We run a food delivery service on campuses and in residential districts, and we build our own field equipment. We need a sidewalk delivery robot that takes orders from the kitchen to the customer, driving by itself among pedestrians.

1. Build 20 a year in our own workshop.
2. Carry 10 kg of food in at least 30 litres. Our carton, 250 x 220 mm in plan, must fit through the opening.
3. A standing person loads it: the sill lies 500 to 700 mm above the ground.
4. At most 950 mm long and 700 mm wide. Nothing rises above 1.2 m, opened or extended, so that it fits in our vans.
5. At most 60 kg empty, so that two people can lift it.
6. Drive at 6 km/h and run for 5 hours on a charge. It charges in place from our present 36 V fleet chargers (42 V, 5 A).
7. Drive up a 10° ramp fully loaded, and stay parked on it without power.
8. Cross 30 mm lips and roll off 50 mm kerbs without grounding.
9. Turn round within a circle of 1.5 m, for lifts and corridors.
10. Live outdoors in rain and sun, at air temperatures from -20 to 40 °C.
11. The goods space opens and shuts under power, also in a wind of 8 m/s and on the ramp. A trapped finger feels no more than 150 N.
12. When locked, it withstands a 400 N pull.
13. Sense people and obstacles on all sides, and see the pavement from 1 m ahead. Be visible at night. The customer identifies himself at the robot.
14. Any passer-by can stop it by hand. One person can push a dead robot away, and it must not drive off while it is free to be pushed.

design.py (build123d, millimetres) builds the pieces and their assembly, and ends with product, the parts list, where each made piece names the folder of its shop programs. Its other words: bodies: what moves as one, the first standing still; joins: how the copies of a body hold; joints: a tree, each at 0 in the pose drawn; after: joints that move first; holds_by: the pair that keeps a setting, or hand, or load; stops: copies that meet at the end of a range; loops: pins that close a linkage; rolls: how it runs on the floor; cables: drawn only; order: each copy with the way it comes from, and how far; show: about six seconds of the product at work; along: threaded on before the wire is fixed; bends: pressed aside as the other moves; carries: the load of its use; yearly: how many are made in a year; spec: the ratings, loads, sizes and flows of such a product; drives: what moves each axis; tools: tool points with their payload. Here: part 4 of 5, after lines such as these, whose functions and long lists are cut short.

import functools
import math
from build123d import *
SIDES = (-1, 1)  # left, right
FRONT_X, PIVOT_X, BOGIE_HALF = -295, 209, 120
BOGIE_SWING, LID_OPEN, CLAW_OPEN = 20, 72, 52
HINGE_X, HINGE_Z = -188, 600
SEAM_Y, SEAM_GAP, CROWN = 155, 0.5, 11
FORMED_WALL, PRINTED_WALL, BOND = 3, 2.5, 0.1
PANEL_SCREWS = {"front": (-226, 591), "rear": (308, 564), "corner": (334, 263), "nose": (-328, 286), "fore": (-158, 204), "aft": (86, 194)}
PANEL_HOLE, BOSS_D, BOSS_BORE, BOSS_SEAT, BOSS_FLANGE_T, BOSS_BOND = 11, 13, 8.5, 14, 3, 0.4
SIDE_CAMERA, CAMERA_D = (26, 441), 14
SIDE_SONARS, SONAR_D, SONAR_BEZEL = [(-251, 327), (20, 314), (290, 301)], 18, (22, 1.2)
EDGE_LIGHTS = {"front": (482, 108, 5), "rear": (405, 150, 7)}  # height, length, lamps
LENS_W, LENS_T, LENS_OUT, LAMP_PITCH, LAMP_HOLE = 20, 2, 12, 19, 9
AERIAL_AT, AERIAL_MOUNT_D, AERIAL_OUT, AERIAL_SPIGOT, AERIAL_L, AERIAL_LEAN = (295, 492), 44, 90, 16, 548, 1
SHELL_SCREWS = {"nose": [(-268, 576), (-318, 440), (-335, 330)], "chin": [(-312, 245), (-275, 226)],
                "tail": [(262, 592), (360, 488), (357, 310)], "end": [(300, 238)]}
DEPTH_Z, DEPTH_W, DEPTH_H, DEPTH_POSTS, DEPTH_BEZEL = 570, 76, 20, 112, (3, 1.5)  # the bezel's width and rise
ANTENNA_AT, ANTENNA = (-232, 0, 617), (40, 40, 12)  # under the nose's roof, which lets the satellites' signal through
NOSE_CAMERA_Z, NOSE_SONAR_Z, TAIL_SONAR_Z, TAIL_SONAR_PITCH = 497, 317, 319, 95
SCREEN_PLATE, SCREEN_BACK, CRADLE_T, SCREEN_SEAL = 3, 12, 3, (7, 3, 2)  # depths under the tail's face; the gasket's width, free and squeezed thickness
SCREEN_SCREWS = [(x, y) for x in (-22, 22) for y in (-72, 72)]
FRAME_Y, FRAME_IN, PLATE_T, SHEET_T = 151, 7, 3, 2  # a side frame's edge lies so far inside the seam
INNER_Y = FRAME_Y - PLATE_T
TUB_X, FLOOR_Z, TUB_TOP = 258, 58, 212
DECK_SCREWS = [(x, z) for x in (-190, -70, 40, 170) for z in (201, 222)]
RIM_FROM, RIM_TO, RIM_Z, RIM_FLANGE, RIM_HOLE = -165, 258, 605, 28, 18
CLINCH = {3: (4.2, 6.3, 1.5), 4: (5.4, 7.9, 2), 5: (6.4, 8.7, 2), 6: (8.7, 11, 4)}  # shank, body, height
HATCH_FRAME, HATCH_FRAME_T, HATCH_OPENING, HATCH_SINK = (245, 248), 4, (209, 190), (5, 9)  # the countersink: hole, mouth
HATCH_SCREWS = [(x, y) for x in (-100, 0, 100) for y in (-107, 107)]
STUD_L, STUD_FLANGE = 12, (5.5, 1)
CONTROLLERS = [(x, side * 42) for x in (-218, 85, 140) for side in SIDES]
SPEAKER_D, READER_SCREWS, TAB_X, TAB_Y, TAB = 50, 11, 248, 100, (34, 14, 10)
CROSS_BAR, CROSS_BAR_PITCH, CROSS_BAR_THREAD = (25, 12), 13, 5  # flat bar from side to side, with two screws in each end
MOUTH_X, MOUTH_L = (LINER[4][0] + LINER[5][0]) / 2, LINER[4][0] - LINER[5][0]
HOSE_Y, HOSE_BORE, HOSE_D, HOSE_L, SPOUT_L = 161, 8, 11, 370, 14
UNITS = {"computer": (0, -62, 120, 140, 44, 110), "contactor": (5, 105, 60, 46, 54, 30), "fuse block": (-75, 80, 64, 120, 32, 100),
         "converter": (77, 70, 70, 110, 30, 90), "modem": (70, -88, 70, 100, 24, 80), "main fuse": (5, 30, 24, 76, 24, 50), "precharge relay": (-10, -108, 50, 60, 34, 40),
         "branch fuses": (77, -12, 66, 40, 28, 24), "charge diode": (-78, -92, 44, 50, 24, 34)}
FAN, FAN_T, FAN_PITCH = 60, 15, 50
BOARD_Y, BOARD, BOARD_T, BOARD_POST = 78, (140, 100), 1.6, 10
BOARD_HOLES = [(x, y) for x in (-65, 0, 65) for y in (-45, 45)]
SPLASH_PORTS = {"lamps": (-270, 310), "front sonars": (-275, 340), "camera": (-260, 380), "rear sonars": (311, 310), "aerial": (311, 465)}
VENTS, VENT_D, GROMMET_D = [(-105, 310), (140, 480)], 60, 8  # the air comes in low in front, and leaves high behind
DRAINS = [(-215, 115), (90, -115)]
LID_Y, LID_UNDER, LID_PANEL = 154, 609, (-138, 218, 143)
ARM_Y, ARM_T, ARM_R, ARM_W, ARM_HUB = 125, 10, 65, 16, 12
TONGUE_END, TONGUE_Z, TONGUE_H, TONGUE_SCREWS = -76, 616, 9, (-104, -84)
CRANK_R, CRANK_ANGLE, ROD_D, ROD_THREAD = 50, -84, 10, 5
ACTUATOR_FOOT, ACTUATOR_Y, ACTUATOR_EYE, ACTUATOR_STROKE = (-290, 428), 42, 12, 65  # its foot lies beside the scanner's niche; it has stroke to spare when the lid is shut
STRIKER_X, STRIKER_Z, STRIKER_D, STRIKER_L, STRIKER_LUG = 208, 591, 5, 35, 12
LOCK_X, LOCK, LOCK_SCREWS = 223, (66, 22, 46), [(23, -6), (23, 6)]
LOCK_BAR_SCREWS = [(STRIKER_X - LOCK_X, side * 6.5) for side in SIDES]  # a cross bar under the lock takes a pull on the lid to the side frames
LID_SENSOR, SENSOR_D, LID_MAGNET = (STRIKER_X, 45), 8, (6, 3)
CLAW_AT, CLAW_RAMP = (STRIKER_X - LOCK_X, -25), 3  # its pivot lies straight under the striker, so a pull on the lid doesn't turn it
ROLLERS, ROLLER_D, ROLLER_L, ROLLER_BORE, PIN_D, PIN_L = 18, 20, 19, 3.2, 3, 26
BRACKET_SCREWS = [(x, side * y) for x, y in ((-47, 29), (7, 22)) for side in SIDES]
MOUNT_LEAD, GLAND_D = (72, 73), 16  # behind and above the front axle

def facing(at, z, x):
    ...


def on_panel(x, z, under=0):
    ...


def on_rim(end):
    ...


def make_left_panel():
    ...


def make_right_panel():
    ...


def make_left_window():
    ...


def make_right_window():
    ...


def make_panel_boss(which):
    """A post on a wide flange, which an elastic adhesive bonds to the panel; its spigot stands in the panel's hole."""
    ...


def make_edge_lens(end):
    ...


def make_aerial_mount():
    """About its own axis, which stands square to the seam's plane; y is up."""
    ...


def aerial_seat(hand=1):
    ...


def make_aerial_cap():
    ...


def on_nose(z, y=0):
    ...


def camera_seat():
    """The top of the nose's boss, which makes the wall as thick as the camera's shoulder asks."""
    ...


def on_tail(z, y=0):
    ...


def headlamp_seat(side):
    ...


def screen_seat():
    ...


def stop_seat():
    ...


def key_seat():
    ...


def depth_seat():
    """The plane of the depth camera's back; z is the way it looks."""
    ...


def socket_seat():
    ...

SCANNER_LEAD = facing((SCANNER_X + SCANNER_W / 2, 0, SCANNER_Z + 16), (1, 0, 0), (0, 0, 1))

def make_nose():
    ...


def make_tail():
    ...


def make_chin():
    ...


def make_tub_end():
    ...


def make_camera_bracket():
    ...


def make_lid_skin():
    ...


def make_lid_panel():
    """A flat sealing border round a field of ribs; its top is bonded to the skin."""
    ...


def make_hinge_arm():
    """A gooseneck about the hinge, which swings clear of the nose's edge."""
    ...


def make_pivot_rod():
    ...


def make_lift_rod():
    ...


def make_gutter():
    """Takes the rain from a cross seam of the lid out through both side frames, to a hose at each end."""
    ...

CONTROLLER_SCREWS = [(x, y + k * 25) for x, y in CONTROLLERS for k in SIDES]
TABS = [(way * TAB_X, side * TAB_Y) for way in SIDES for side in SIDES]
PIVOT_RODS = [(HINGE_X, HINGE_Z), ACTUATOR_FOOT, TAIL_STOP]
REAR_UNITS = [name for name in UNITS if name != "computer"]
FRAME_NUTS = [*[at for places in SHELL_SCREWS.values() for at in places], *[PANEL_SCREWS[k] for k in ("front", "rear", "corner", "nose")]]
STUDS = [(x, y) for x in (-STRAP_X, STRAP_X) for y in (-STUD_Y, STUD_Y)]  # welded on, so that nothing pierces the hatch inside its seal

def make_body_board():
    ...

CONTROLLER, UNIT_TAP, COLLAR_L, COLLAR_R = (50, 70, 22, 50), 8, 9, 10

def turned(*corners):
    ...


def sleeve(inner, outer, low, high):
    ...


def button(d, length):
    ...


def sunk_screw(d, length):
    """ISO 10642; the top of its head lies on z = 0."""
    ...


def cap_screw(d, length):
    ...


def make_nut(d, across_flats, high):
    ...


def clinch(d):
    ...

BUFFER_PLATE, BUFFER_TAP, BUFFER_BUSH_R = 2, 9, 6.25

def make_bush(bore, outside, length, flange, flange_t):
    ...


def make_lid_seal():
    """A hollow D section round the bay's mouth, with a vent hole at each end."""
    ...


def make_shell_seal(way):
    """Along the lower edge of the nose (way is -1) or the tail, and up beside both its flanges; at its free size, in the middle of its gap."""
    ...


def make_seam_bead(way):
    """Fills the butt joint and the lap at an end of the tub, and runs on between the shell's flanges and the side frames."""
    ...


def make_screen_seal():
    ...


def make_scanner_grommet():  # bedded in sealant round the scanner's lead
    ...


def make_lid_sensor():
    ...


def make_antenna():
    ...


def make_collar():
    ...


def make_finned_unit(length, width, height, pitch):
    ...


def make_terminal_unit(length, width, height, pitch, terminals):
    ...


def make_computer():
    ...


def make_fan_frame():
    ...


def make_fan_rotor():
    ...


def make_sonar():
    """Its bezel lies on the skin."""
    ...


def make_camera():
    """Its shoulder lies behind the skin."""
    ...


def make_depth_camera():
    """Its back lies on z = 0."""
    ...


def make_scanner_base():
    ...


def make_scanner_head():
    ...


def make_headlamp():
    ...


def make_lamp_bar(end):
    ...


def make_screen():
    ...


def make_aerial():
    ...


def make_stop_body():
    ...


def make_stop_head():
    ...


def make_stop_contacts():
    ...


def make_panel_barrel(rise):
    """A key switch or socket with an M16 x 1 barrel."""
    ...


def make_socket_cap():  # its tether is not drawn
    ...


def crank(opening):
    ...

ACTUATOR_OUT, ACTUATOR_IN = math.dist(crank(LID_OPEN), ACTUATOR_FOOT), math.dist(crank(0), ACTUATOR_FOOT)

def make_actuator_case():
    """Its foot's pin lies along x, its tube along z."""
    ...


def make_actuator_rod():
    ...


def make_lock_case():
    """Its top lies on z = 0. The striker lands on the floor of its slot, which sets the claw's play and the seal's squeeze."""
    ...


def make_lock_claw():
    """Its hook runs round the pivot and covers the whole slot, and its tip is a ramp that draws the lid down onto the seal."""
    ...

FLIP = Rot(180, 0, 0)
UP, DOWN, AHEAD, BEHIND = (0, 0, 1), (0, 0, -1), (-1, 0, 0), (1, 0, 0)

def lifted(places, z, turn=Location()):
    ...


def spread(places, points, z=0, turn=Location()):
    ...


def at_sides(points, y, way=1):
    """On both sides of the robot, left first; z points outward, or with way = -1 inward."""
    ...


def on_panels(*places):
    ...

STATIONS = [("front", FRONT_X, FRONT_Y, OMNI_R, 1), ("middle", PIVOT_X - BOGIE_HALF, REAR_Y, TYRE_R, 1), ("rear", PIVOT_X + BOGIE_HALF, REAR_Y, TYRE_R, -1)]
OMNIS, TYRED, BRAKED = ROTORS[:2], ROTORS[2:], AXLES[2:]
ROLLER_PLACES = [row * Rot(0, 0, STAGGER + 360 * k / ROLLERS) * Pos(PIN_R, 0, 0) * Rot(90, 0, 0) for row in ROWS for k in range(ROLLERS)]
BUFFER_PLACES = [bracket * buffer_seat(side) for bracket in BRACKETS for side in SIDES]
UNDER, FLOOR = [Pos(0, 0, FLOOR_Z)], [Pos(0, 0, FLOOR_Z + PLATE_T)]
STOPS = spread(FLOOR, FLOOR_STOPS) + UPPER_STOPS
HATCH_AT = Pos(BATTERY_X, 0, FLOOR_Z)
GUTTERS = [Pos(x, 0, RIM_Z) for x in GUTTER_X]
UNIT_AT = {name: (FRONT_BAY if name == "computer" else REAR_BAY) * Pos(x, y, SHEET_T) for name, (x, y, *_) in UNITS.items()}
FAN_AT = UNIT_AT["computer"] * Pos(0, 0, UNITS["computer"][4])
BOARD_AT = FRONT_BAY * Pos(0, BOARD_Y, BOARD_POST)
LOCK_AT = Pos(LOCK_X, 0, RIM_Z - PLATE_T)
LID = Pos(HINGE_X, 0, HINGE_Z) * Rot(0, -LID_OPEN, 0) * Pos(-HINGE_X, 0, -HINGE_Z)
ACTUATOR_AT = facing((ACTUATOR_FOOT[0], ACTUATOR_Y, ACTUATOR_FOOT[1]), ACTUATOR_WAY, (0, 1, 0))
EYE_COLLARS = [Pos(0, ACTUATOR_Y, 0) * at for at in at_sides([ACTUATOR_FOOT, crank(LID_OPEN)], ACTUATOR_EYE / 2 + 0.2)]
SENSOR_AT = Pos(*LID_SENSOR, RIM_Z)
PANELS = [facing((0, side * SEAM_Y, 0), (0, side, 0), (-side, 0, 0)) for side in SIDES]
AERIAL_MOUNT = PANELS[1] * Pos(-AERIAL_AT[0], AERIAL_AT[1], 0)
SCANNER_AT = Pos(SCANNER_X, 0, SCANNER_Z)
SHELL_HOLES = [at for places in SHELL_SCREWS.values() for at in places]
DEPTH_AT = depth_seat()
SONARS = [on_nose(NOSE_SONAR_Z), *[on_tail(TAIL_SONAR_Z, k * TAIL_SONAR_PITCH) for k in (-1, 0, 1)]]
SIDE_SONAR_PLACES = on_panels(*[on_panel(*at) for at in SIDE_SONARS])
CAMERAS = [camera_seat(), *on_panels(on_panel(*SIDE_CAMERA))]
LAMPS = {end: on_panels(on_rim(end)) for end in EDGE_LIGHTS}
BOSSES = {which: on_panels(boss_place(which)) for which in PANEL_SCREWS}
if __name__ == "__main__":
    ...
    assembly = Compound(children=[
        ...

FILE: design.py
        *[at * clinch(4) for at in spread([HATCH_AT], HATCH_SCREWS, PLATE_T + HATCH_FRAME_T)],  # Hatch nut
        *[at * sunk_screw(4, 10) for at in spread([HATCH_AT], HATCH_SCREWS, 0, FLIP)],  # Hatch screw
        *[at * make_finned_unit(*CONTROLLER) for at in spread(FLOOR, CONTROLLERS)],  # Motor controller
        *[at * button(4, 8) for at in spread(UNDER, CONTROLLER_SCREWS, 0, FLIP)],  # Controller screw
        FLOOR[0] * Pos(PIVOT_X, 0, 0) * turned((0, 5), (22, 1), (22, 0), (SPEAKER_D / 2, 0), (SPEAKER_D / 2, 2), (19.5, 8), (12.5, 8), (12.5, 16), (0, 16)),  # Speaker-1
        UNIT_AT["computer"] * make_computer(),  # Computer-1
        UNIT_AT["contactor"] * make_terminal_unit(*UNITS["contactor"][2:], 2),  # Contactor-1
        UNIT_AT["fuse block"] * make_terminal_unit(*UNITS["fuse block"][2:], 8),  # Fuse block-1
        UNIT_AT["converter"] * make_finned_unit(*UNITS["converter"][2:]),  # Converter-1
        UNIT_AT["modem"] * make_terminal_unit(*UNITS["modem"][2:], 3),  # Modem-1
        UNIT_AT["main fuse"] * make_terminal_unit(*UNITS["main fuse"][2:], 2),  # Main fuse-1
        UNIT_AT["precharge relay"] * make_terminal_unit(*UNITS["precharge relay"][2:], 2),  # Precharge relay-1
        UNIT_AT["branch fuses"] * make_terminal_unit(*UNITS["branch fuses"][2:], 3),  # Branch fuses-1
        UNIT_AT["charge diode"] * make_finned_unit(*UNITS["charge diode"][2:]),  # Charge diode-1
        *[UNIT_AT[name] * Pos(0, k * UNITS[name][5] / 2, -SHEET_T) * FLIP * button(4, 8) for name in UNITS for k in SIDES],  # Unit screw
        FAN_AT * make_fan_frame(),  # Fan frame-1
        FAN_AT * make_fan_rotor(),  # Fan rotor-1
        *[at * button(4, 20) for at in spread([FAN_AT], [(x * FAN_PITCH / 2, y * FAN_PITCH / 2) for x in SIDES for y in SIDES], FAN_T)],  # Fan screw
        BOARD_AT * make_body_board(),  # Body board-1
        *[at * sleeve(1.5, CLINCH[3][0] / 2, 0, BOARD_POST) for at in spread([BOARD_AT], BOARD_HOLES, -BOARD_POST)],  # Board post
        *[at * button(3, 6) for at in spread([BOARD_AT], BOARD_HOLES, BOARD_T)],  # Board screw

        LID * make_lid_skin(),  # Lid skin-1
        LID * make_lid_panel(),  # Lid panel-1
        *[LID * facing((HINGE_X, side * ARM_Y + ARM_T / 2, HINGE_Z), (0, -1, 0), BEHIND) * make_hinge_arm() for side in SIDES],  # Hinge arm
        *[LID * at * button(4, 20) for at in at_sides([(x, TONGUE_Z) for x in TONGUE_SCREWS], LID_PANEL[2])],  # Arm screw
        *[at * make_bush(ROD_D, 12, 9, 18, 1) for at in at_sides(PIVOT_RODS[:1], ARM_Y - ARM_T / 2, -1)],  # Hinge bush
        *[at * make_pivot_rod() for at in at_sides(PIVOT_RODS, INNER_Y, -1)[:3]],  # Pivot rod
        *[at * button(5, 16) for at in at_sides(PIVOT_RODS, FRAME_Y)],  # Pivot rod screw
        at_sides([crank(LID_OPEN)], ARM_Y - ARM_T / 2, -1)[0] * make_lift_rod(),  # Lift rod-1
        *[at * button(5, 20) for at in at_sides([crank(LID_OPEN)], ARM_Y + ARM_T / 2)],  # Lift rod screw
        *[at * make_collar() for at in at_sides(PIVOT_RODS[:1], ARM_Y - ARM_T / 2 - 1.2, -1) + EYE_COLLARS],  # Collar
        ACTUATOR_AT * make_actuator_case(),  # Lid actuator case-1
        ACTUATOR_AT * Pos(0, 0, ACTUATOR_OUT) * make_actuator_rod(),  # Lid actuator rod-1
        LID * facing((STRIKER_X, -STRIKER_L / 2, STRIKER_Z), (0, 1, 0), BEHIND) * turned((0, 0), (STRIKER_D / 2, 0), (STRIKER_D / 2, STRIKER_L), (0, STRIKER_L)),  # Striker-1
        LOCK_AT * make_lock_case(),  # Lock case-1
        LOCK_AT * Pos(CLAW_AT[0], 0, CLAW_AT[1]) * Rot(0, CLAW_OPEN, 0) * make_lock_claw(),  # Lock claw-1
        *[at * button(4, 8) for at in spread([LOCK_AT], LOCK_SCREWS, PLATE_T)],  # Lock screw
        *[at * button(4, 30) for at in spread([LOCK_AT], LOCK_BAR_SCREWS, -LOCK[2] - CROSS_BAR[0], FLIP)],  # Lock bar screw
        SENSOR_AT * make_lid_sensor(),  # Lid sensor-1
        SENSOR_AT * Pos(0, 0, -PLATE_T) * FLIP * make_nut(SENSOR_D, 13, 4),  # Sensor nut-1
        LID * Pos(*LID_SENSOR, LID_UNDER) * turned((0, 0), (LID_MAGNET[0] / 2, 0), (LID_MAGNET[0] / 2, LID_MAGNET[1]), (0, LID_MAGNET[1])),  # Lid magnet-1
        Pos(MOUTH_X, 0, RIM_Z) * make_lid_seal(),  # Lid seal-1
        *[at * make_gutter() for at in GUTTERS],  # Gutter
        *[at * sleeve(HOSE_BORE / 2, HOSE_D / 2, -HOSE_L, 0) for at in spread(GUTTERS, [(0, side * HOSE_Y) for side in SIDES], -1)],  # Drain hose

        Location() * make_nose(),  # Nose-1
        Location() * make_chin(),  # Chin-1
        Location() * make_tail(),  # Tail-1
        Location() * make_tub_end(),  # Tub end-1
        Location() * make_seam_bead(-1),  # Front bead-1
        Location() * make_seam_bead(1),  # Rear bead-1
        Location() * make_shell_seal(-1),  # Nose seal-1
        Location() * make_shell_seal(1),  # Tail seal-1
        *[at * button(4, 10) for at in at_sides(SHELL_HOLES, SEAM_Y - SEAM_GAP)],  # Shell screw
        *[at * sleeve(2, 2.5, -6, 0) for at in spread(FLOOR, TABS, 0, FLIP)],  # Tab insert
        *[at * button(4, 8) for at in spread(UNDER, TABS, 0, FLIP)],  # Tab screw
        DEPTH_AT * make_depth_camera(),  # Depth camera-1
        DEPTH_AT * Pos(0, 0, -SHEET_T) * make_camera_bracket(),  # Camera bracket-1
        *[at * sleeve(1.5, 2, -5, 0) for at in spread([DEPTH_AT], [(0, side * DEPTH_POSTS / 2) for side in SIDES], 0, FLIP)],  # Bracket insert
        *[at * button(3, 6) for at in spread([DEPTH_AT], [(0, side * y) for y in (22.5, DEPTH_POSTS / 2) for side in SIDES], -SHEET_T, FLIP)],  # Bracket screw
        Pos(ANTENNA_AT) * make_antenna(),  # Satellite antenna-1
        SCANNER_AT * make_scanner_base(),  # Scanner base-1
        SCANNER_AT * make_scanner_head(),  # Scanner head-1
        SCANNER_LEAD * make_scanner_grommet(),  # Scanner grommet-1
        *[at * button(3, 8) for at in spread([SCANNER_AT], [(12, -18), (12, 18)], -PRINTED_WALL, FLIP)],  # Scanner screw
        *[at * make_camera() for at in CAMERAS],  # Camera
        *[at * make_sonar() for at in SONARS],  # Sonar
        *[headlamp_seat(side) * make_headlamp() for side in SIDES],  # Headlamp
        screen_seat() * make_screen(),  # Touch screen-1
        screen_seat() * make_screen_seal(),  # Screen seal-1
        *[at * sleeve(2.15, 4.5, 0, 0.8) for at in spread([screen_seat()], SCREEN_SCREWS, -SCREEN_BACK - CRADLE_T, FLIP)],  # Screen washer
        *[at * button(4, 10) for at in spread([screen_seat()], SCREEN_SCREWS, -SCREEN_BACK - CRADLE_T - 0.8, FLIP)],  # Screen screw
        stop_seat() * make_stop_body(),  # Stop button body-1
        stop_seat() * make_stop_head(),  # Stop button head-1
        stop_seat() * Pos(0, 0, -PRINTED_WALL) * sleeve(11, 14.5, -6, 0),  # Stop button nut-1
        stop_seat() * make_stop_contacts(),  # Stop button contacts-1
        key_seat() * make_panel_barrel(8),  # Key switch-1
        socket_seat() * make_panel_barrel(3),  # Charging socket-1
        socket_seat() * make_socket_cap(),  # Socket cap-1
        *[at * make_nut(16, 19, 2.5) for at in lifted([key_seat(), socket_seat()], -PRINTED_WALL, FLIP)],  # Barrel nut

        PANELS[0] * make_left_panel(),  # Left panel-1
        PANELS[1] * make_right_panel(),  # Right panel-1
        PANELS[0] * make_left_window(),  # Left window-1
        PANELS[1] * make_right_window(),  # Right window-1
        *[at * make_panel_boss("front") for at in BOSSES["front"]],  # Front boss
        *[at * make_panel_boss("rear") for at in BOSSES["rear"]],  # Rear boss
        *[at * make_panel_boss("corner") for at in BOSSES["corner"]],  # Corner boss
        *[at * make_panel_boss("nose") for at in BOSSES["nose"]],  # Nose boss
        *[at * make_panel_boss("fore") for at in BOSSES["fore"] + BOSSES["aft"]],  # Sill boss
        *[BOSSES[which][k] * Pos(0, 0, BOSS_SEAT) * cap_screw(4, 25) for k in (0, 1) for which in PANEL_SCREWS],  # Panel screw
        *[at * make_sonar() for at in SIDE_SONAR_PLACES],  # Side sonar
        *[at * make_lamp_bar("front") for at in LAMPS["front"]],  # Front lamp bar
        *[at * make_lamp_bar("rear") for at in LAMPS["rear"]],  # Rear lamp bar
        *[at * make_edge_lens("front") for at in lifted(LAMPS["front"], BOND)],  # Front lens
        *[at * make_edge_lens("rear") for at in lifted(LAMPS["rear"], BOND)],  # Rear lens
        AERIAL_MOUNT * make_aerial_mount(),  # Aerial mount-1
        AERIAL_MOUNT * Pos(0, 0, AERIAL_OUT - LENS_T) * make_aerial_cap(),  # Aerial cap-1
        AERIAL_MOUNT * aerial_seat(-1) * make_aerial(),  # Aerial-1
    ])


# ---------------------------------------------------------------- the product
ALLOY, SHEET, STAINLESS, STEEL, HARD = "aluminium 6061-T6", "aluminium 5052-H32", "stainless steel 303", "stainless steel 304", "stainless steel 420"
TEMPERED = "alloy steel 42CrMo4"  # bought as quenched and tempered bar
BLACK, WHITE, GRAPHITE, BARE = "black paint", "white plastic", "#262b33 paint", "aluminium"
MADE = {
    SHEET: {"Tub": GRAPHITE, "Hatch frame": GRAPHITE, "Battery hatch": GRAPHITE, "Bogie cover": GRAPHITE, "Deck": BARE, "Side frame": BARE, "Bay rim": BLACK, "Front tray": BARE, "Rear tray": BARE,
            "Battery tray": BARE, "Battery strap": BARE, "Camera bracket": BARE, "Omni face plate": BARE, "Omni pin plate": BARE, "Omni ring plate": BARE},
    ALLOY: {"Tie rod": BARE, "Motor drum": BLACK, "Motor cover": BLACK, "Front motor cover": "#c9ccd0 paint", "Bogie bar": GRAPHITE, "Pivot housing": BLACK, "Front mount": BLACK, "Hinge arm": "white paint",
            "Mount bracket": BLACK, "Cross shaft": BARE, "Bearing spacer": BARE, "Stop lever": BARE, "Stop bar": BARE, "Lock bar": BARE},
    TEMPERED: {"Motor axle": "nickel"}, STAINLESS: {"Pivot shaft": "stainless steel"}, STEEL: {"Torque plate": "stainless steel"},
    HARD: {name: "stainless steel" for name in ("Pivot rod", "Lift rod", "Seal track")},
    "ABS": {"Left panel": WHITE, "Right panel": WHITE, "Lid skin": WHITE},
    "PC": {"Left window": "#07090f plastic", "Right window": "#07090f plastic"},
    "acrylic": {"Front lens": "#ff6a5c plastic", "Rear lens": "#ff6a5c plastic", "Aerial cap": "black plastic"},
    "PA12": {"Nose": BLACK, "Tail": BLACK, "Chin": BLACK, "Tub end": BLACK, "Lid panel": WHITE, "Wheel cover": "white paint", "Omni cover": "white paint", "Aerial mount": "white paint",
             "Gutter": "black plastic", "Sensor carrier": "black plastic", **{f"{which} boss": "black plastic" for which in ("Front", "Rear", "Corner", "Nose", "Sill")}},
    "PET": {"Splash sheet": "black plastic"}, "HDPE": {"Cargo liner": "light grey plastic"}, "TPU": {"Omni roller": "#43474e plastic"}, "PA6": {"Roller core": "black plastic"}, "FR4": {"Body board": "green plastic"}}
# Screws into metal are fitted with medium thread lock.
STANDARD = {
    "ISO7380 M3x6": ["Board screw", "Bracket screw"], "ISO7380 M3x8": ["Bogie cover screw", "Reader screw", "Scanner screw"],
    "ISO7380 M4x8": ["Frame screw", "Wheel cover screw", "Omni plate screw", "Controller screw", "Unit screw", "Lock screw", "Tab screw"],
    "ISO7380 M4x10": ["Omni cover screw", "Shell screw", "Screen screw"], "ISO7380 M4x16": ["Motor screw"], "ISO7380 M4x20": ["Fan screw", "Arm screw"], "ISO7380 M4x40": ["Omni bolt"],
    "ISO7380 M4x30": ["Lock bar screw"], "ISO7380 M8x20": ["Upper stop screw"], "ISO7089 M4": ["Screen washer"], "ISO4035 M8x1": ["Sensor nut"], "MAGNET 6x3": ["Lid magnet"],
    "ISO7380 M5x10": ["Deck screw"], "ISO7380 M5x12": ["Liner screw"], "ISO7380 M5x16": ["Pivot rod screw", "Cross bar screw"], "ISO7380 M5x20": ["Lift rod screw"],
    "ISO7380 M6x10": ["Pivot plug"], "ISO7380 M8x10": ["Bump stop screw"], "ISO7380 M8x16": ["Buffer screw", "Cross shaft screw"], "ISO10642 M4x10": ["Hatch screw"],
    "ISO4762 M4x22": ["Brake screw"], "ISO4762 M4x25": ["Panel screw"], "ISO4762 M5x16": ["Shaft screw"], "ISO4762 M6x20": ["Housing screw"], "ISO4762 M6x12": ["Mount bracket screw"],
    "CLINCH M4": ["Deck panel nut", "Frame nut", "Flange nut", "Hatch nut"], "CLINCH M5": ["Deck nut"], "CLINCH M6": ["Housing nut"],
    "STANDOFF M3x10": ["Board post"], "INSERT M3x5": ["Bracket insert"], "INSERT M4x6": ["Tab insert"], "ISO4035 M14x1": ["Axle nut"], "ISO10511 M4": ["Omni nut", "Strap nut"],
    "ISO2338 5x35": ["Striker"], "ORING 104x2": ["Cover O-ring"], "GLAND M16": ["Cable gland"],
    **{f"BEARING {size}": [f"{place} bearing inner ring", f"{place} bearing outer ring"] for size, place in ((6002, "Drum"), (6003, "Cover"), (6005, "Pivot"))}}


def bought(what, material, finish, grams, *threads):
    return {"bought": what, "material": material, "finish": finish, "grams": grams, **({"threads": list(threads)} if threads else {})}


def thread(d, start, stop, at=(0, 0), male=False, pitch=None):
    return {"male": male, "d": d, "pitch": pitch or {3: 0.5, 4: 0.7, 6: 1, 8: 1.25}[d], "from": [*at, start], "to": [*at, stop]}


def feet(pitch):
    return [thread(4, 0, UNIT_TAP, (0, k * pitch / 2)) for k in SIDES]


STATOR = "frameless outer-rotor motor stator 95 x 18, 18 slots, 36 V 150 W"
BRAKE = "flat spring-applied holding brake 8 N m, 94 x 20, with a spigot, a latching hand release and a sealed switch that it opens, 12 V, 18 W to release and 4.5 W to hold"
BUFFER = "rubber buffer 30 x 30, tapped M8"
BUMP_STOP = "rubber buffer 30 x 20 with a steel plate on each face, tapped M8"
ACTUATOR = f"electric spindle actuator 12 V, 200 N push and pull, 15 mm/s, stroke {ACTUATOR_STROKE}, an eye at each end, with a friction brake that slips at 250 N, end switches and potentiometer"
LATCH = "sealed servo-driven rotary latch 12 V 1 A, holds 500 N, with pulse input and state switch"
SCANNER = "laser scanner 50 x 50 x 74, 12 V 3 W"
STOP_BUTTON = "emergency stop button for a 22 mm hole, 30 mm head, two break contacts"
STRIP = "self-adhesive soft closed-cell sponge strip 8 x 8, ASTM D1056 2A1, 25 kPa when a quarter squeezed"
COOLER = "axial fan 60 x 60 x 15, 12 V, 28 m3/h"
PLASTIC, RUBBER, ZINC = "black plastic", "black rubber", "zinc steel"
UNITS_BOUGHT = {
    "Motor stator": bought(STATOR, "electrical steel M270-35A", "steel", 480), "Motor winding": bought(STATOR, "copper", "copper", 200),
    "Motor sensor board": bought("motor sensor board 90 x 1.5, three Hall sensors and encoder reader, 5 V", "FR4", "green plastic", 14),
    "Motor magnet ring": bought("frameless outer-rotor motor magnet ring 108 x 22, 20 magnets", "steel", "steel", 285),
    "Motor encoder ring": bought("magnetic encoder ring 88 x 68, 4096 steps", "ferrite", "dark grey plastic", 13),
    "Axle seal": bought("rotary shaft seal 17 x 30 x 7, type A, nbr", "rubber", RUBBER, 7.4),
    "Pivot seal": bought("rotary shaft seal 30 x 47 x 7, type A, nbr", "rubber", RUBBER, 15.8),
    "Pivot circlip": bought("bore circlip DIN 472 47 x 1.75, groove 49.5 x 1.85", "spring steel", "blackened spring steel", 6.5),
    "Pivot nut": bought("self-locking slotted nut GUK M20 x 1, with nylon ring", "steel", ZINC, 25, thread(20, 0, 9.6, pitch=1)),
    "Brake seal": bought("rotary shaft seal 45 x 52 x 4, type A, nbr", "rubber", RUBBER, 3),
    "Tyre": bought("solid tyre 200 x 50, cellular rubber, for a 124 mm rim", "rubber", "#17191d rubber", 620),
    "Brake body": bought(BRAKE, "steel", "blackened steel", 790), "Brake disc": bought(BRAKE, "phenolic", "dark grey plastic", 15),
    "Omni spacer": bought("aluminium round spacer M4 x 15, plain, outside 8", "aluminium", "plain aluminium", 1.45),
    "Axle shim": bought("shim ring 15 x 21 x 1, steel, DIN 988", "steel strip, cold rolled", "steel", 1.33),
    "Axle grommet": bought("rubber cable bush for an 8.5 mm bore, 7 mm cable", "rubber", RUBBER, 0.25),
    "Pivot grommet": bought("slit multi-hole cable seal 16 x 10, for two 7 mm and two 3.5 mm cables", "rubber", RUBBER, 1.2),
    "Roller pin": bought("hardened dowel pin 3 m6 x 26, stainless steel, ISO 8734", HARD, "stainless steel", 1.42),
    "Liner washer": bought("sealing washer M5, 19 x 2.5, stainless steel with bonded EPDM", STEEL, "stainless steel", 2.6),
    "Buffer rubber": bought(BUFFER, "rubber, 70 shore a", RUBBER, 21.6), "Buffer plate": bought(BUFFER, ZINC, ZINC, 14.8, thread(8, 0, BUFFER_TAP)),
    "Bump stop plate": bought(BUMP_STOP, ZINC, ZINC, 14.8, thread(8, 0, BUFFER_TAP)), "Bump stop": bought(BUMP_STOP, "rubber, 70 shore a", RUBBER, 12),
    "Bump stop cap": bought(BUMP_STOP, ZINC, ZINC, 10.7),
    "Mount bush": bought("flanged plain bush 20 x 23 x 16.5, flange 30, plastic", "filled pa6 with solid lubricant", "dark grey plastic", 3.1),
    "Cross shaft washer": bought("large or penny washer M8, 30 x 1.5, zinc steel", "mild steel", ZINC, 7.7),
    "Lid seal": bought("self-adhesive hollow D seal 8 x 6, sponge, 25 N a metre when a third squeezed, joined to a ring", "foam, EPDM", RUBBER, 14),
    "Hatch seal": bought("closed-cell sponge cord 4, 250 N a metre when a third squeezed, joined to a ring", "foam, EPDM", RUBBER, 5),
    "Nose seal": bought(STRIP, "foam, EPDM", RUBBER, 10), "Tail seal": bought(STRIP, "foam, EPDM", RUBBER, 10),
    "Screen seal": bought("self-adhesive closed-cell sponge gasket 188 x 88 x 3, sold with the touch screen", "foam, EPDM", RUBBER, 2),
    **{name: bought("one-part polyurethane seam sealant, from a cartridge", "rubber, polyurethane", RUBBER, 11) for name in ("Front bead", "Rear bead")},
    "Vent": bought("snap-in louvred filter vent for a 60 mm hole, IP54", "ABS", PLASTIC, 14),
    "Sheet grommet": bought("sealing grommet for an 8 mm hole, 0.5 mm panel, cables of 2.5 to 3.5 mm", "rubber EPDM", RUBBER, 0.4),
    "Blind grommet": bought("rubber grommet, blind, for an 8 mm hole, 0.5 mm panel", "rubber EPDM", RUBBER, 0.45),
    "Scanner grommet": bought("slit rubber cable bush for a 10 mm hole, 4 mm cable", "rubber EPDM", RUBBER, 0.45),
    "Drain valve": bought("duckbill drain valve for an 8 mm hole", "rubber EPDM", RUBBER, 0.25),
    "Socket cap": bought("tethered rubber cap for a 16 mm socket", "rubber EPDM", RUBBER, 1.6),
    "Strap stud": bought("weld stud M4 x 12, ISO 13918 PT, aluminium AlMg3", "aluminium", BARE, 0.4, thread(4, 2, STUD_L, male=True)),
    "Lid sensor": bought("sealed Hall proximity switch M8 x 20, 3.3 V, lets go 8 mm from its magnet", "brass", "nickel", 7, thread(SENSOR_D, -1, -20, male=True, pitch=1)),
    "Battery pad": bought("self-adhesive firm sponge tape 25 x 6, ASTM D1056 2A3, 75 kPa when a quarter squeezed", "foam, EPDM", RUBBER, 3.5),
    "Drain hose": {**bought(f"hose {HOSE_BORE} x {HOSE_D}, {HOSE_L} long", "rubber EPDM", RUBBER, 19), "tube": HOSE_D},
    "Gland nut": bought("hex lock nut M16x1.5, 19 across flats, 2.8 high", "brass", "nickel", 2.6, thread(GLAND_D, 0, 2.8, pitch=1.5)),
    "Pivot encoder ring": bought("magnetic encoder ring 40, bore 25", "steel", "blackened steel", 42),
    "Pivot encoder reader": bought("Hall angle encoder reader, 3.3 V", "zinc", "zinc", 14, *[thread(3, 0, 6, (k * READER_SCREWS, 0)) for k in SIDES]),
    "Hinge bush": bought("flanged plain bush 10 x 12 x 10, flange 18, plastic", "filled pa6 with solid lubricant", "dark grey plastic", 0.71),
    "Collar": bought("slit clamp collar 10 x 20 x 9, with its screw", "aluminium", BARE, 6),
    "Lid actuator case": bought(ACTUATOR, "aluminium", BARE, 330), "Lid actuator rod": bought(ACTUATOR, "aluminium", "stainless steel", 55),
    "Lock case": bought(LATCH, "zinc", "zinc", 190, *[thread(4, 0, -UNIT_TAP, at) for at in LOCK_SCREWS], *[thread(4, -LOCK[2], UNIT_TAP - LOCK[2], at) for at in LOCK_BAR_SCREWS]),
    "Lock claw": bought(LATCH, "steel", ZINC, 11),
    "Battery": bought("lithium-ion battery pack 36 V 35 Ah 1260 Wh, 10S10P 18650 of 3.5 Ah, with protection board and thermistor", "ABS", "blue plastic", 5300),
    "Motor controller": bought("sealed field-oriented motor controller 36 V 15 A, CAN, Hall and encoder inputs, overvoltage cut-out", "aluminium", BARE, 110, *feet(CONTROLLER[3])),
    "Computer": bought("robot computer 12 V 40 W with heat sink, inertial sensor and satellite receiver", "aluminium", "dark grey paint", 720, *feet(UNITS["computer"][5]),
                       *[thread(4, UNITS["computer"][4], UNITS["computer"][4] - UNIT_TAP, (x * FAN_PITCH / 2, y * FAN_PITCH / 2)) for x in SIDES for y in SIDES]),

    "Contactor": bought("DC contactor 48 V 60 A, coil 12 V 4 W, with auxiliary contact", "PA6", PLASTIC, 190, *feet(UNITS["contactor"][5])),
    "Precharge relay": bought("precharge relay 48 V 5 A with a 10 ohm 25 W resistor, coil 12 V 1 W", "PA6", PLASTIC, 80, *feet(UNITS["precharge relay"][5])),
    "Fuse block": bought("fuse block 58 V, six 15 A blade fuses, with minus bar", "PA6", PLASTIC, 150, *feet(UNITS["fuse block"][5])),
    "Converter": bought("DC converter 36 V to 12 V 240 W, fused", "aluminium", BARE, 320, *feet(UNITS["converter"][5])),
    "Modem": bought("cellular modem 12 V 6 W", "aluminium", "dark grey paint", 160, *feet(UNITS["modem"][5])),
    "Main fuse": bought("fuse holder 58 V, with a 50 A bolt-down fuse, a 10 A and a 7.5 A blade fuse", "PA6", "red plastic", 50, *feet(UNITS["main fuse"][5])),
    "Branch fuses": bought("fuse block 32 V, with a 15 A, a 7.5 A and a 2 A blade fuse and a minus bar", "PA6", PLASTIC, 50, *feet(UNITS["branch fuses"][5])),
    "Charge diode": bought("potted ideal-diode module 60 V 10 A", "aluminium", BARE, 55, *feet(UNITS["charge diode"][5])),
    "Fan frame": bought(COOLER, "pbt, glass-filled", PLASTIC, 24.4), "Fan rotor": bought(COOLER, "pbt, glass-filled", "dark grey plastic", 16.8),
    "Speaker": bought("weatherproof loudspeaker 50 x 16, 8 ohm, 1 W", ZINC, ZINC, 37),
    "Depth camera": bought("stereo depth camera 90 x 25 x 28, USB 5 V 2 W", "aluminium", "#3a4152 plastic", 72, *[thread(3, 0, 5, (0, k * 22.5)) for k in SIDES]),
    "Scanner base": bought(SCANNER, "aluminium", "light grey paint", 95, *[thread(3, 0, 7, (12, k * 18)) for k in SIDES]), "Scanner head": bought(SCANNER, "PC", PLASTIC, 45),
    "Camera": bought("wide-angle camera, 14 mm barrel, 5 V 1 W", "aluminium", "#14161c plastic", 12),
    "Sonar": bought("ultrasonic sensor 18 mm with bezel, 12 V, black", "PA6", "dark grey plastic", 9), "Side sonar": bought("ultrasonic sensor 18 mm with bezel, 12 V, white", "PA6", "#dfe2e6 plastic", 9),
    "Headlamp": bought("sealed LED lamp 58 x 32, warm white, 12 V 3 W", "PC", "#ffe9c4 plastic", 32),
    "Front lamp bar": bought("LED bar, 5 red lamps, 12 V 1 W", "PC", "red plastic", 6), "Rear lamp bar": bought("LED bar, 7 red lamps, 12 V 1.4 W", "PC", "red plastic", 8),
    "Touch screen": bought("touch screen 8 inch, 190 x 90, for panel mounting, sealed front, 12 V 4 W", "glass", "#10141f plastic", 300,
                           *[thread(4, -SCREEN_BACK, UNIT_TAP - SCREEN_BACK, at) for at in SCREEN_SCREWS]),
    "Stop button body": bought(STOP_BUTTON, "pa6", PLASTIC, 14, thread(22, -13, -0.5, male=True, pitch=1.5)), "Stop button head": bought(STOP_BUTTON, "pa6", "red plastic", 9),
    "Stop button nut": bought(STOP_BUTTON, "pa6", "grey plastic", 4, thread(22, -6, 0, pitch=1.5)), "Stop button contacts": bought(STOP_BUTTON, "pa6", "grey plastic", 28),
    "Key switch": bought("key switch 16 mm, 48 V 10 A", "zinc", "nickel", 28, thread(16, 0, -15, male=True, pitch=1)),
    "Charging socket": bought("charging socket 16 mm, 3 poles, 42 V 5 A", "zinc", PLASTIC, 14, thread(16, 0, -15, male=True, pitch=1)),
    "Barrel nut": bought("hex lock nut M16x1, 19 across flats, 2.5 high", "brass", "nickel", 2.3, thread(16, 0, 2.5, pitch=1)),
    "Satellite antenna": bought("active satellite patch antenna 40 x 40 x 12 with coaxial lead", "ABS", PLASTIC, 35),
    "Aerial": bought("whip aerial 550 mm with coaxial lead", "stainless steel", "dark grey paint", 55)}

HANDS = ("left", "right")
WHEELS = [f"{hand} {station[0]} wheel" for station in STATIONS for hand in HANDS]
BOGIES = [f"{hand} bogie" for hand in HANDS]
ARMS = [f"{hand} mount" for hand in HANDS]
CARRIERS = [*ARMS, *BOGIES, *BOGIES]
ROLLER_NAMES = [f"roller {k + 1}" for k in range(len(ROLLER_PLACES))]


def one(name, k=0):
    return f"{name}-{k + 1}"


def some(name, count, k=0):
    """The k-th set of so many copies."""
    return [one(name, k * count + i) for i in range(count)]


def each(k, *names):
    return [one(name, k) for name in names]


def xyz(place, *point):
    return [round(v, 4) for v in (place * Pos(*point) if point else place).position]


def axis_of(place, way=1):
    return [round(way * v, 6) for v in Plane(place).z_dir]


def motor_cover(w):
    return one("Front motor cover", w) if w < len(OMNIS) else one("Motor cover", w - len(OMNIS))


def fixed_parts(w):
    return each(w, "Motor axle", "Motor stator", "Motor winding", "Sensor carrier", "Motor sensor board", "Cover bearing inner ring", "Drum bearing inner ring", "Axle grommet", "Axle shim", "Torque plate", "Axle nut")


def turning_parts(w):
    motor = each(w, "Motor drum", "Motor magnet ring", "Motor encoder ring", "Axle seal", "Cover O-ring", "Cover bearing outer ring", "Drum bearing outer ring")
    motor += [motor_cover(w), *some("Motor screw", 6, w)]
    if w >= len(OMNIS):
        return motor + each(w - 2, "Tyre", "Wheel cover", "Brake disc", "Seal track") + some("Wheel cover screw", 3, w - 2)
    sets = {"Omni face plate": 1, "Omni cover": 1, "Omni pin plate": 2, "Omni ring plate": 3, "Omni plate screw": 3, "Omni cover screw": 3,
            "Omni spacer": 6, "Omni bolt": 6, "Omni nut": 6, "Roller pin": 2 * ROLLERS}
    return motor + [copy for name, count in sets.items() for copy in some(name, count, w)]


def bogie_parts(k):
    sets = {"Bogie cover": 2, "Bogie cover screw": 8, "Shaft screw": 4, "Pivot bearing inner ring": 2}
    return [*each(k, "Bogie bar", "Pivot plug", "Pivot shaft", "Pivot grommet", "Bearing spacer", "Pivot encoder ring", "Stop lever", "Pivot nut"),
            *[copy for name, count in sets.items() for copy in some(name, count, k)],
            *[copy for w in (2 + k, 4 + k) for copy in (*fixed_parts(w), *each(w - 2, "Brake body", "Brake seal"), *some("Brake screw", 3, w - 2))]]


def joined(how, host, *copies):
    return [[copy, host, how] for copy in copies]


def on_hand(k):
    """What is bonded into one side panel, from inside and from outside."""
    bosses = [*each(k, "Front boss", "Rear boss", "Corner boss", "Nose boss", "Sill boss"), one("Sill boss", 2 + k)]
    return [f"{HANDS[k].title()} window-1", *bosses], some("Side sonar", 3, k) + [one("Camera", 1 + k)] + each(k, "Front lamp bar", "Rear lamp bar"), each(k, "Front lens", "Rear lens")


def in_sheet(k):
    return [*some("Vent", len(VENTS), k), *some("Sheet grommet", len(SPLASH_PORTS) - 1, k), one("Blind grommet", k)]


LOWER_SHELLS, BEADS = ("Chin-1", "Tub end-1"), ("Front bead-1", "Rear bead-1")
FLANGE_NUTS = {"Bay rim-1": range(4), "Front tray-1": range(4, 6), "Rear tray-1": range(6, 8)}
JOINS = [
    *joined("weld", "Tub-1", "Hatch frame-1"), *joined("press", "Hatch frame-1", *some("Hatch nut", 6)), *joined("press", "Tub-1", *some("Housing nut", 4)), *joined("glue", "Tub-1", "Speaker-1"),
    *joined("glue", "Battery tray-1", *some("Battery pad", 2, 1)), *[[*each(k, "Omni roller", "Roller core"), "overmould"] for k in range(len(ROLLER_PLACES))],
    *[join for k in range(len(STOPS)) for join in joined("glue", *each(k, "Bump stop", "Bump stop plate", "Bump stop cap"))],  # bonded by their maker
    *joined("press", "Deck-1", *some("Deck nut", 20), *some("Deck panel nut", 4)), *joined("press", "Front tray-1", *some("Board post", 6)),
    *[join for host, nuts in FLANGE_NUTS.items() for join in joined("press", host, *[one("Flange nut", 8 * k + i) for k in (0, 1) for i in nuts])],
    *joined("glue", "Bay rim-1", "Lid seal-1", *some("Gutter", 2)), *joined("glue", "Lid panel-1", "Lid skin-1"), *joined("glue", "Lid panel-1", "Striker-1", "Lid magnet-1"),
    *joined("clamp", "Pivot rod-1", "Collar-1", "Collar-2"), *joined("clamp", "Pivot rod-2", "Collar-3", "Collar-5"), *joined("clamp", "Lift rod-1", "Collar-4", "Collar-6"),
    *joined("glue", "Nose-1", "Camera-1", "Sonar-1", "Satellite antenna-1", "Nose seal-1", "Scanner grommet-1", "Depth camera-1"), *joined("press", "Nose-1", *some("Bracket insert", 2)),
    *joined("glue", "Tail-1", "Tail seal-1", "Screen seal-1", "Sonar-2", "Sonar-3", "Sonar-4"), *joined("glue", "Chin-1", *some("Headlamp", 2)),
    *joined("press", "Chin-1", *some("Tab insert", 2)), *joined("press", "Tub end-1", *some("Tab insert", 2, 1)),
    *joined("weld", "Battery hatch-1", *some("Strap stud", len(STUDS))), *joined("glue", "Hatch frame-1", "Hatch seal-1"), *joined("glue", "Tub-1", *some("Drain valve", len(DRAINS))),
    *joined("glue", "Battery hatch-1", "Battery tray-1"), *joined("press", "Charging socket-1", "Socket cap-1"),
    *joined("glue", "Aerial mount-1", "Right panel-1", "Aerial cap-1", "Aerial-1")]
for k, hand in enumerate(HANDS):
    JOINS += joined("press", one("Side frame", k), *some("Frame nut", len(FRAME_NUTS), k)) + joined("press", one("Hinge arm", k), one("Hinge bush", k))
    JOINS += joined("glue", one("Battery strap", k), one("Battery pad", k)) + joined("glue", one("Side frame", k), one("Splash sheet", k)) + joined("snap", one("Splash sheet", k), *in_sheet(k))
    JOINS += joined("glue", BEADS[k], "Tub-1", LOWER_SHELLS[k], *some("Side frame", 2))
    JOINS += joined("press", one("Front mount", k), *some("Mount bush", 2, k)) + joined("glue", one("Mount bracket", k), "Cross shaft-1")
    JOINS += joined("press", one("Gutter", k), *some("Drain hose", 2, k)) + joined("glue", one("Pivot shaft", k), one("Pivot grommet", k))
    # The pivot's bearings slide into their bore, and lie between its shoulder and the circlip.
    JOINS += joined("press", one("Pivot housing", k), one("Pivot seal", k)) + joined("snap", one("Pivot housing", k), one("Pivot circlip", k))
    JOINS += joined("glue", f"{hand.title()} panel-1", *[copy for copies in on_hand(k) for copy in copies if copy != one("Camera", 1 + k)])
    JOINS += joined("glue", f"{hand.title()} window-1", one("Camera", 1 + k))
for w in range(len(WHEELS)):
    JOINS += joined("press", one("Motor drum", w), one("Drum bearing outer ring", w)) + joined("glue", one("Motor axle", w), *each(w, "Motor stator", "Axle grommet"))
    JOINS += joined("glue", one("Sensor carrier", w), *each(w, "Motor stator", "Motor sensor board")) + joined("glue", one("Motor drum", w), one("Motor magnet ring", w))
    JOINS += joined("press", motor_cover(w), *each(w, "Axle seal", "Cover bearing outer ring")) + joined("glue", motor_cover(w), one("Motor encoder ring", w))
    if w >= len(OMNIS):
        JOINS += joined("glue", one("Motor drum", w), one("Tyre", w - 2)) + joined("press", one("Brake body", w - 2), one("Brake seal", w - 2))
        JOINS += joined("glue", motor_cover(w), one("Seal track", w - 2))


def put(way, travel, *copies):
    return {"put": list(copies), "from": [round(v, 6) for v in way], "travel": travel}


def group(name, first, *steps):
    return {"group": name, "steps": [{"put": first if isinstance(first, list) else [first]}, *steps]}


def bearing(place, k):
    return each(k, f"{place} bearing inner ring", f"{place} bearing outer ring")


OUT, IN = [(0, side, 0) for side in SIDES], [(0, -side, 0) for side in SIDES]


def motor_order(w):
    out, inward = OUT[w % 2], IN[w % 2]
    tyre, track = ([put(inward, travel, one(name, w - 2))] * (w >= len(OMNIS)) for name, travel in (("Tyre", 60), ("Seal track", 15)))
    return [group(f"drum {w + 1}", one("Motor drum", w), put(inward, 50, *bearing("Drum", w)), put(inward, 40, one("Motor magnet ring", w)), *tyre),
            group(f"motor cover {w + 1}", motor_cover(w), put(out, 20, *bearing("Cover", w)), put(inward, 12, one("Axle seal", w)), put(out, 12, *each(w, "Cover O-ring", "Motor encoder ring")), *track),
            group(f"motor {w + 1}", one("Motor axle", w), put(out, 45, *each(w, "Motor stator", "Motor winding")), *[put(inward, 70, copy) for copy in each(w, "Sensor carrier", "Motor sensor board")],
                  put(inward, 12, one("Axle grommet", w)), put(out, 55, f"@drum {w + 1}"), put(inward, 60, f"@motor cover {w + 1}"),
                  put(inward, 20, *some("Motor screw", 6, w)), put(inward, 30, one("Axle shim", w)))]


def front_order(k):
    out, inward, first = OUT[k], IN[k], 2 * ROLLERS * k
    rollers = range(first, first + 2 * ROLLERS)
    rows = [[put(inward, 25, f"@{ROLLER_NAMES[i]}") for i in rollers[row * ROLLERS:(row + 1) * ROLLERS]] for row in (0, 1)]
    plate = lambda name, i: put(inward, 25, one(name, i))
    return [*[group(ROLLER_NAMES[i], one("Roller core", i), *[seated(ROLLER_PLACES[i], copy, 1, 30) for copy in each(i, "Omni roller", "Roller pin")]) for i in rollers],
            group(f"omni ring {k + 1}", one("Omni face plate", k), put(out, 45, *some("Omni bolt", 6, k)), put(inward, 45, one("Omni pin plate", 2 * k)), *rows[0],
                  put(inward, 45, one("Omni ring plate", 3 * k)), put(inward, 35, *some("Omni spacer", 6, k)), plate("Omni ring plate", 3 * k + 1), plate("Omni pin plate", 2 * k + 1),
                  *rows[1], plate("Omni ring plate", 3 * k + 2), put(inward, 15, *some("Omni nut", 6, k))),
            group(f"front unit {k + 1}", one("Front mount", k), put(out, 20, one("Mount bush", 2 * k)), put(inward, 20, one("Mount bush", 2 * k + 1)),
                  put(out, 40, f"@motor {k + 1}"), put(inward, 20, one("Torque plate", k)), put(inward, 12, one("Axle nut", k))),
            put(out, 50, f"@front unit {k + 1}"), put(out, 10, one("Cross shaft washer", k)), put(out, 20, one("Cross shaft screw", k)),
            put(out, 45, f"@omni ring {k + 1}"), put(out, 12, *some("Omni plate screw", 3, k))]


def bracket_order(k):
    buffers = [step for i in (2 * k, 2 * k + 1) for step in (put(OUT[k], 40, *each(i, "Buffer plate", "Buffer rubber")), seated(BUFFER_PLACES[i], one("Buffer screw", i), travel=20))]
    return [group(f"bracket {k + 1}", one("Mount bracket", k), *buffers), put(OUT[k], 10, f"@bracket {k + 1}"), put(IN[k], 15, *some("Mount bracket screw", len(BRACKET_SCREWS), k))]


def bogie_order(k):
    out, inward = OUT[k], IN[k]
    brakes = [step for b in (k, 2 + k) for step in (put(out, 10, *each(b, "Brake body", "Brake disc")), put(out, 8, one("Brake seal", b)), put(out, 30, *some("Brake screw", 3, b)))]
    motors = [step for w in (2 + k, 4 + k) for step in (put(out, 50, f"@motor {w + 1}"), put(inward, 42, one("Torque plate", w)), put(inward, 38, one("Axle nut", w)))]
    return [group(f"housing {k + 1}", one("Pivot housing", k), put(out, 70, *bearing("Pivot", 2 * k)), put(out, 60, one("Bearing spacer", k)), put(out, 30, *bearing("Pivot", 2 * k + 1)),
                  put(out, 15, one("Pivot circlip", k)), put(out, 12, one("Pivot seal", k))),
            put(out, 55, f"@housing {k + 1}"), put(out, 25, *some("Housing screw", 2, 2 * k + 1)),
            group(BOGIES[k], one("Bogie bar", k), put(out, 15, one("Pivot plug", k)), *brakes, *motors,
                  put(inward, 10, *some("Bogie cover", 2, k)), put(inward, 12, *some("Bogie cover screw", 8, k)), put(inward, 10, one("Pivot shaft", k)), put(inward, 20, *some("Shaft screw", 4, k)),
                  put(inward, 15, one("Pivot grommet", k)))]


def bogie_fitting(k):
    lever = {"put": [one("Stop lever", k)], "path": [[0, -SIDES[k] * 30, 0], [0, 0, -5], [-100, 0, 0], [0, 0, 150]]}
    return [put(OUT[k], 100, f"@{BOGIES[k]}"), put(IN[k], 35, one("Pivot encoder ring", k)), lever, put(IN[k], 15, one("Pivot nut", k))]


def pressed(name, count):
    """Clinch nuts go into both flanges from inside."""
    return [put(IN[k], 6, *some(name, count, k)) for k in (0, 1)]


def flange_nuts(host):
    return [put(IN[k], 6, *[one("Flange nut", 8 * k + i) for i in FLANGE_NUTS[host]]) for k in (0, 1)]


def panel_order(k):
    inside, sensors, lenses = on_hand(k)
    name, hand = f"{HANDS[k].title()} panel-1", lambda place: axis_of(on_panels(place)[k], -1)
    ways = [hand(on_panel(*at) * FLIP) for at in SIDE_SONARS] + [hand(on_panel(*SIDE_CAMERA))] + [hand(on_rim(end)) for end in EDGE_LIGHTS]
    aerial = [put(axis_of(AERIAL_MOUNT * aerial_seat(-1)), 15, "Aerial-1"), put(OUT[k], 5, "Aerial cap-1")]
    return [*[group("aerial", "Aerial mount-1", *aerial)] * k,
            group(f"{HANDS[k]} side", name, put(IN[k], 20, *inside), *[put(way, 22 if "sonar" in copy else 10, copy) for way, copy in zip(ways, sensors)],
                  *[put([-v for v in way], 5, copy) for way, copy in zip(ways[-2:], lenses)], *[put(OUT[k], 20, "@aerial")] * k),
            {"put": [f"@{HANDS[k]} side"], "path": [[0, SIDES[k] * 18, 0], [0, 0, 250]]}, put(OUT[k], 70, *some("Panel screw", len(PANEL_SCREWS), k))]


def shell_screws(shell):
    return [put(OUT[k], 15, *[one("Shell screw", k * len(SHELL_HOLES) + SHELL_HOLES.index(at)) for at in SHELL_SCREWS[shell]]) for k in (0, 1)]


def frame_screws(k, host):
    return put(OUT[k], 12, *[one("Frame screw", 8 * k + i) for i in FLANGE_NUTS[host]])


def side_frame(k):
    return [group(f"side frame {k + 1}", one("Side frame", k), put(IN[k], 6, *some("Frame nut", len(FRAME_NUTS), k))), put(OUT[k], 10, f"@side frame {k + 1}"),
            put(OUT[k], 15, *[one("Deck screw", 8 * k + i) for i, at in enumerate(DECK_SCREWS) if at[1] > TUB_TOP])]


def splash_sheet(k):
    return [group(f"splash sheet {k + 1}", one("Splash sheet", k), put(OUT[k], 6, *in_sheet(k))), put(OUT[k], 10, f"@splash sheet {k + 1}")]


def bump_stop(i, way, travel):
    return put(way, travel, *each(i, "Bump stop plate", "Bump stop", "Bump stop cap"))


def bead(k):
    return {"put": [BEADS[k]], "in_place": "poured"}


def seated(place, copy, way=-1, travel=25):
    return put(axis_of(place, way), travel, copy)


NOSE_IN, LID_ALONG = axis_of(depth_seat(), -1), tuple(Plane(LID).x_dir)
# Each cable is drawn in and plugged before the cover over it goes on; that is not listed
ORDER = [
    {"put": ["Tub-1"]}, put(UP, 10, "Hatch frame-1"), put(UP, 6, *some("Hatch nut", 6)), *pressed("Housing nut", 2),
    *[step for k in (0, 1) for step in (put(IN[k], 12, one("Cable gland", k)), put(OUT[k], 10, one("Gland nut", k)))],
    *[step for w in range(len(WHEELS)) for step in motor_order(w)], *bogie_order(0), *bogie_order(1),
    put(UP, 10, "Speaker-1"), *[put(IN[k], 15, one("Pivot encoder reader", k)) for k in (0, 1)], put(DOWN, 12, *some("Reader screw", 4)),
    *[bump_stop(k, UP, 10) for k in (0, 1)], put(DOWN, 12, *some("Bump stop screw", 2)), put(UP, 12, *some("Drain valve", len(DRAINS))),
    put(UP, 100, *some("Tie rod", 2)), *[put(OUT[k], 25, *some("Housing screw", 2, 2 * k)) for k in (0, 1)], *bogie_fitting(0), *bogie_fitting(1),
    *bracket_order(0), *bracket_order(1), put(UP, 160, *some("Motor controller", len(CONTROLLERS))), put(DOWN, 12, *some("Controller screw", len(CONTROLLER_SCREWS))),
    group("stop bar", "Stop bar-1", *[bump_stop(i, DOWN, 10) for i in (2, 3)], put(UP, 22, *some("Upper stop screw", 2))),
    put(UP, 70, "@stop bar"), *[put(OUT[k], 20, *some("Cross bar screw", 2, k)) for k in (0, 1)],
    put(OUT[0], 400, "Cross shaft-1"), *front_order(0), *front_order(1),
    group("deck", "Deck-1", *pressed("Deck nut", len(DECK_SCREWS)), *pressed("Deck panel nut", 2), put(DOWN, 6, *some("Deck nut", 4, 4))), put(UP, 40, "@deck"),
    *[put(OUT[k], 15, *[one("Deck screw", 8 * k + i) for i, at in enumerate(DECK_SCREWS) if at[1] < TUB_TOP]) for k in (0, 1)],
    put(UP, 10, "Cargo liner-1"), put(UP, 10, *some("Liner washer", 4)), put(UP, 15, *some("Liner screw", 4)), *side_frame(0),
    group("front tray", "Front tray-1", *flange_nuts("Front tray-1"), put(BEHIND, 15, *some("Board post", 6)), put(AHEAD, 10, "Computer-1", "Body board-1"),
          put(BEHIND, 12, *some("Unit screw", 2)), put(AHEAD, 10, *some("Board screw", 6)), put(AHEAD, 10, "Fan frame-1", "Fan rotor-1"), put(AHEAD, 25, *some("Fan screw", 4))),
    group("rear tray", "Rear tray-1", *flange_nuts("Rear tray-1"), put(BEHIND, 10, *[f"{name.capitalize()}-1" for name in REAR_UNITS]), put(AHEAD, 12, *some("Unit screw", 2 * len(UNITS))[2:])),
    group("rim", "Bay rim-1", *flange_nuts("Bay rim-1"), put(DOWN, 10, "Lock case-1", "Lock claw-1"), put(UP, 12, *some("Lock screw", 2)), put(UP, 10, "Lid seal-1"),
          put(UP, 25, "Lid sensor-1"), put(DOWN, 20, "Sensor nut-1"), put(DOWN, 10, "Lock bar-1"), put(DOWN, 35, *some("Lock bar screw", 2))),
    put(OUT[1], 300, "@front tray"), frame_screws(0, "Front tray-1"), put(OUT[1], 300, "@rear tray"), frame_screws(0, "Rear tray-1"), put(UP, 100, "@rim"), frame_screws(0, "Bay rim-1"),
    *[group(f"arm {k + 1}", one("Hinge arm", k), put(IN[k], 12, one("Hinge bush", k))) for k in (0, 1)],
    group("lid drive", ["Lid actuator case-1", "Lid actuator rod-1"], put(OUT[1], 170, "Lift rod-1", "Pivot rod-2"),
          *[put(OUT[k], 200, one("Collar", 2 + 2 * k), one("Collar", 3 + 2 * k)) for k in (0, 1)], put(OUT[0], 10, "@arm 1"), put(OUT[0], 25, "Lift rod screw-1"),
          put(OUT[0], 300, "Pivot rod-1"), put(OUT[1], 280, "Collar-1", "Collar-2"), put(OUT[1], 35, "@arm 2"), put(OUT[1], 25, "Lift rod screw-2")),
    put(AHEAD, 250, "@lid drive"), put(OUT[1], 300, "Pivot rod-3"), put(OUT[0], 20, *some("Pivot rod screw", 3)),
    *side_frame(1), *[frame_screws(1, host) for host in FLANGE_NUTS], put(OUT[1], 20, *some("Pivot rod screw", 3, 1)),
    *[put(OUT[k], 20, *some("Cross bar screw", 2, 2 + k)) for k in (0, 1)], *splash_sheet(0), *splash_sheet(1),
    {"put": ["Gutter-1"], "path": [[0, 0, 13], [-120, 0, 0]]}, put(UP, 40, "Gutter-2"), put(DOWN, 20, *some("Drain hose", 4)),
    group("chin", "Chin-1", put(DOWN, 10, *some("Tab insert", 2)), *[seated(headlamp_seat(side), one("Headlamp", k), 1) for k, side in enumerate(SIDES)]),
    put(AHEAD, 130, "@chin"), *shell_screws("chin"), put(DOWN, 12, *some("Tab screw", 2)), bead(0),
    group("tub end", "Tub end-1", put(DOWN, 10, *some("Tab insert", 2, 1)), seated(key_seat(), "Key switch-1", 1, 45), seated(key_seat(), "Barrel nut-1", travel=30),
          seated(socket_seat(), "Charging socket-1", 1, 35), seated(socket_seat(), "Barrel nut-2", travel=30)),
    put(BEHIND, 130, "@tub end"), *shell_screws("end"), put(DOWN, 12, *some("Tab screw", 2, 1)), bead(1), seated(socket_seat(), "Socket cap-1", 1, 10),
    group("depth camera", "Camera bracket-1", seated(depth_seat(), "Depth camera-1", 1, 10), put(NOSE_IN, 10, *some("Bracket screw", 2))),
    group("nose", "Nose-1", put(DOWN, 15, "Satellite antenna-1"), put(NOSE_IN, 10, *some("Bracket insert", 2)), put(NOSE_IN, 35, "@depth camera"), put(NOSE_IN, 10, *some("Bracket screw", 2, 1)),
          seated(camera_seat(), "Camera-1"), seated(on_nose(NOSE_SONAR_Z), "Sonar-1", 1), put(AHEAD, 60, "Scanner base-1", "Scanner head-1"), put(DOWN, 12, *some("Scanner screw", 2)),
          put(BEHIND, 10, "Scanner grommet-1"), put((0.8, 0, -0.6), 15, "Nose seal-1")),
    put(AHEAD, 210, "@nose"), *shell_screws("nose"),
    group("tail", "Tail-1", *[seated(screen_seat(), copy, 1) for copy in ("Screen seal-1", "Touch screen-1")],
          *[put(axis_of(screen_seat(), -1), 12, *some(name, len(SCREEN_SCREWS))) for name in ("Screen washer", "Screen screw")],
          *[seated(on_tail(TAIL_SONAR_Z, k * TAIL_SONAR_PITCH), one("Sonar", k + 2), 1) for k in (-1, 0, 1)], put(AHEAD, 25, "Tail seal-1"),
          put(axis_of(stop_seat()), 70, "Stop button body-1", "Stop button head-1"), seated(stop_seat(), "Stop button nut-1"), seated(stop_seat(), "Stop button contacts-1", travel=10)),
    put(BEHIND, 170, "@tail"), *shell_screws("tail"),
    group("lid", "Lid panel-1", put(OUT[0], 40, "Striker-1"), seated(LID, "Lid magnet-1", travel=6), put(axis_of(LID), 20, "Lid skin-1")), put(LID_ALONG, 80, "@lid"), *[put(OUT[k], 25, *some("Arm screw", 2, k)) for k in (0, 1)],
    *[group(f"strap {k + 1}", one("Battery strap", k), put(DOWN, 10, one("Battery pad", k))) for k in (0, 1)],
    group("battery", "Battery hatch-1", put(UP, 6, *some("Strap stud", len(STUDS))), put(UP, 15, "Battery tray-1"), put(UP, 35, *some("Battery pad", 2, 1)), put(UP, 35, "Battery-1"),
          put(UP, 125, "@strap 1"), put(UP, 125, "@strap 2"), put(UP, 12, *some("Strap nut", len(STUDS)))),
    put(DOWN, 10, "Hatch seal-1"), put(DOWN, 130, "@battery"), put(DOWN, 12, *some("Hatch screw", len(HATCH_SCREWS))), *panel_order(0), *panel_order(1),
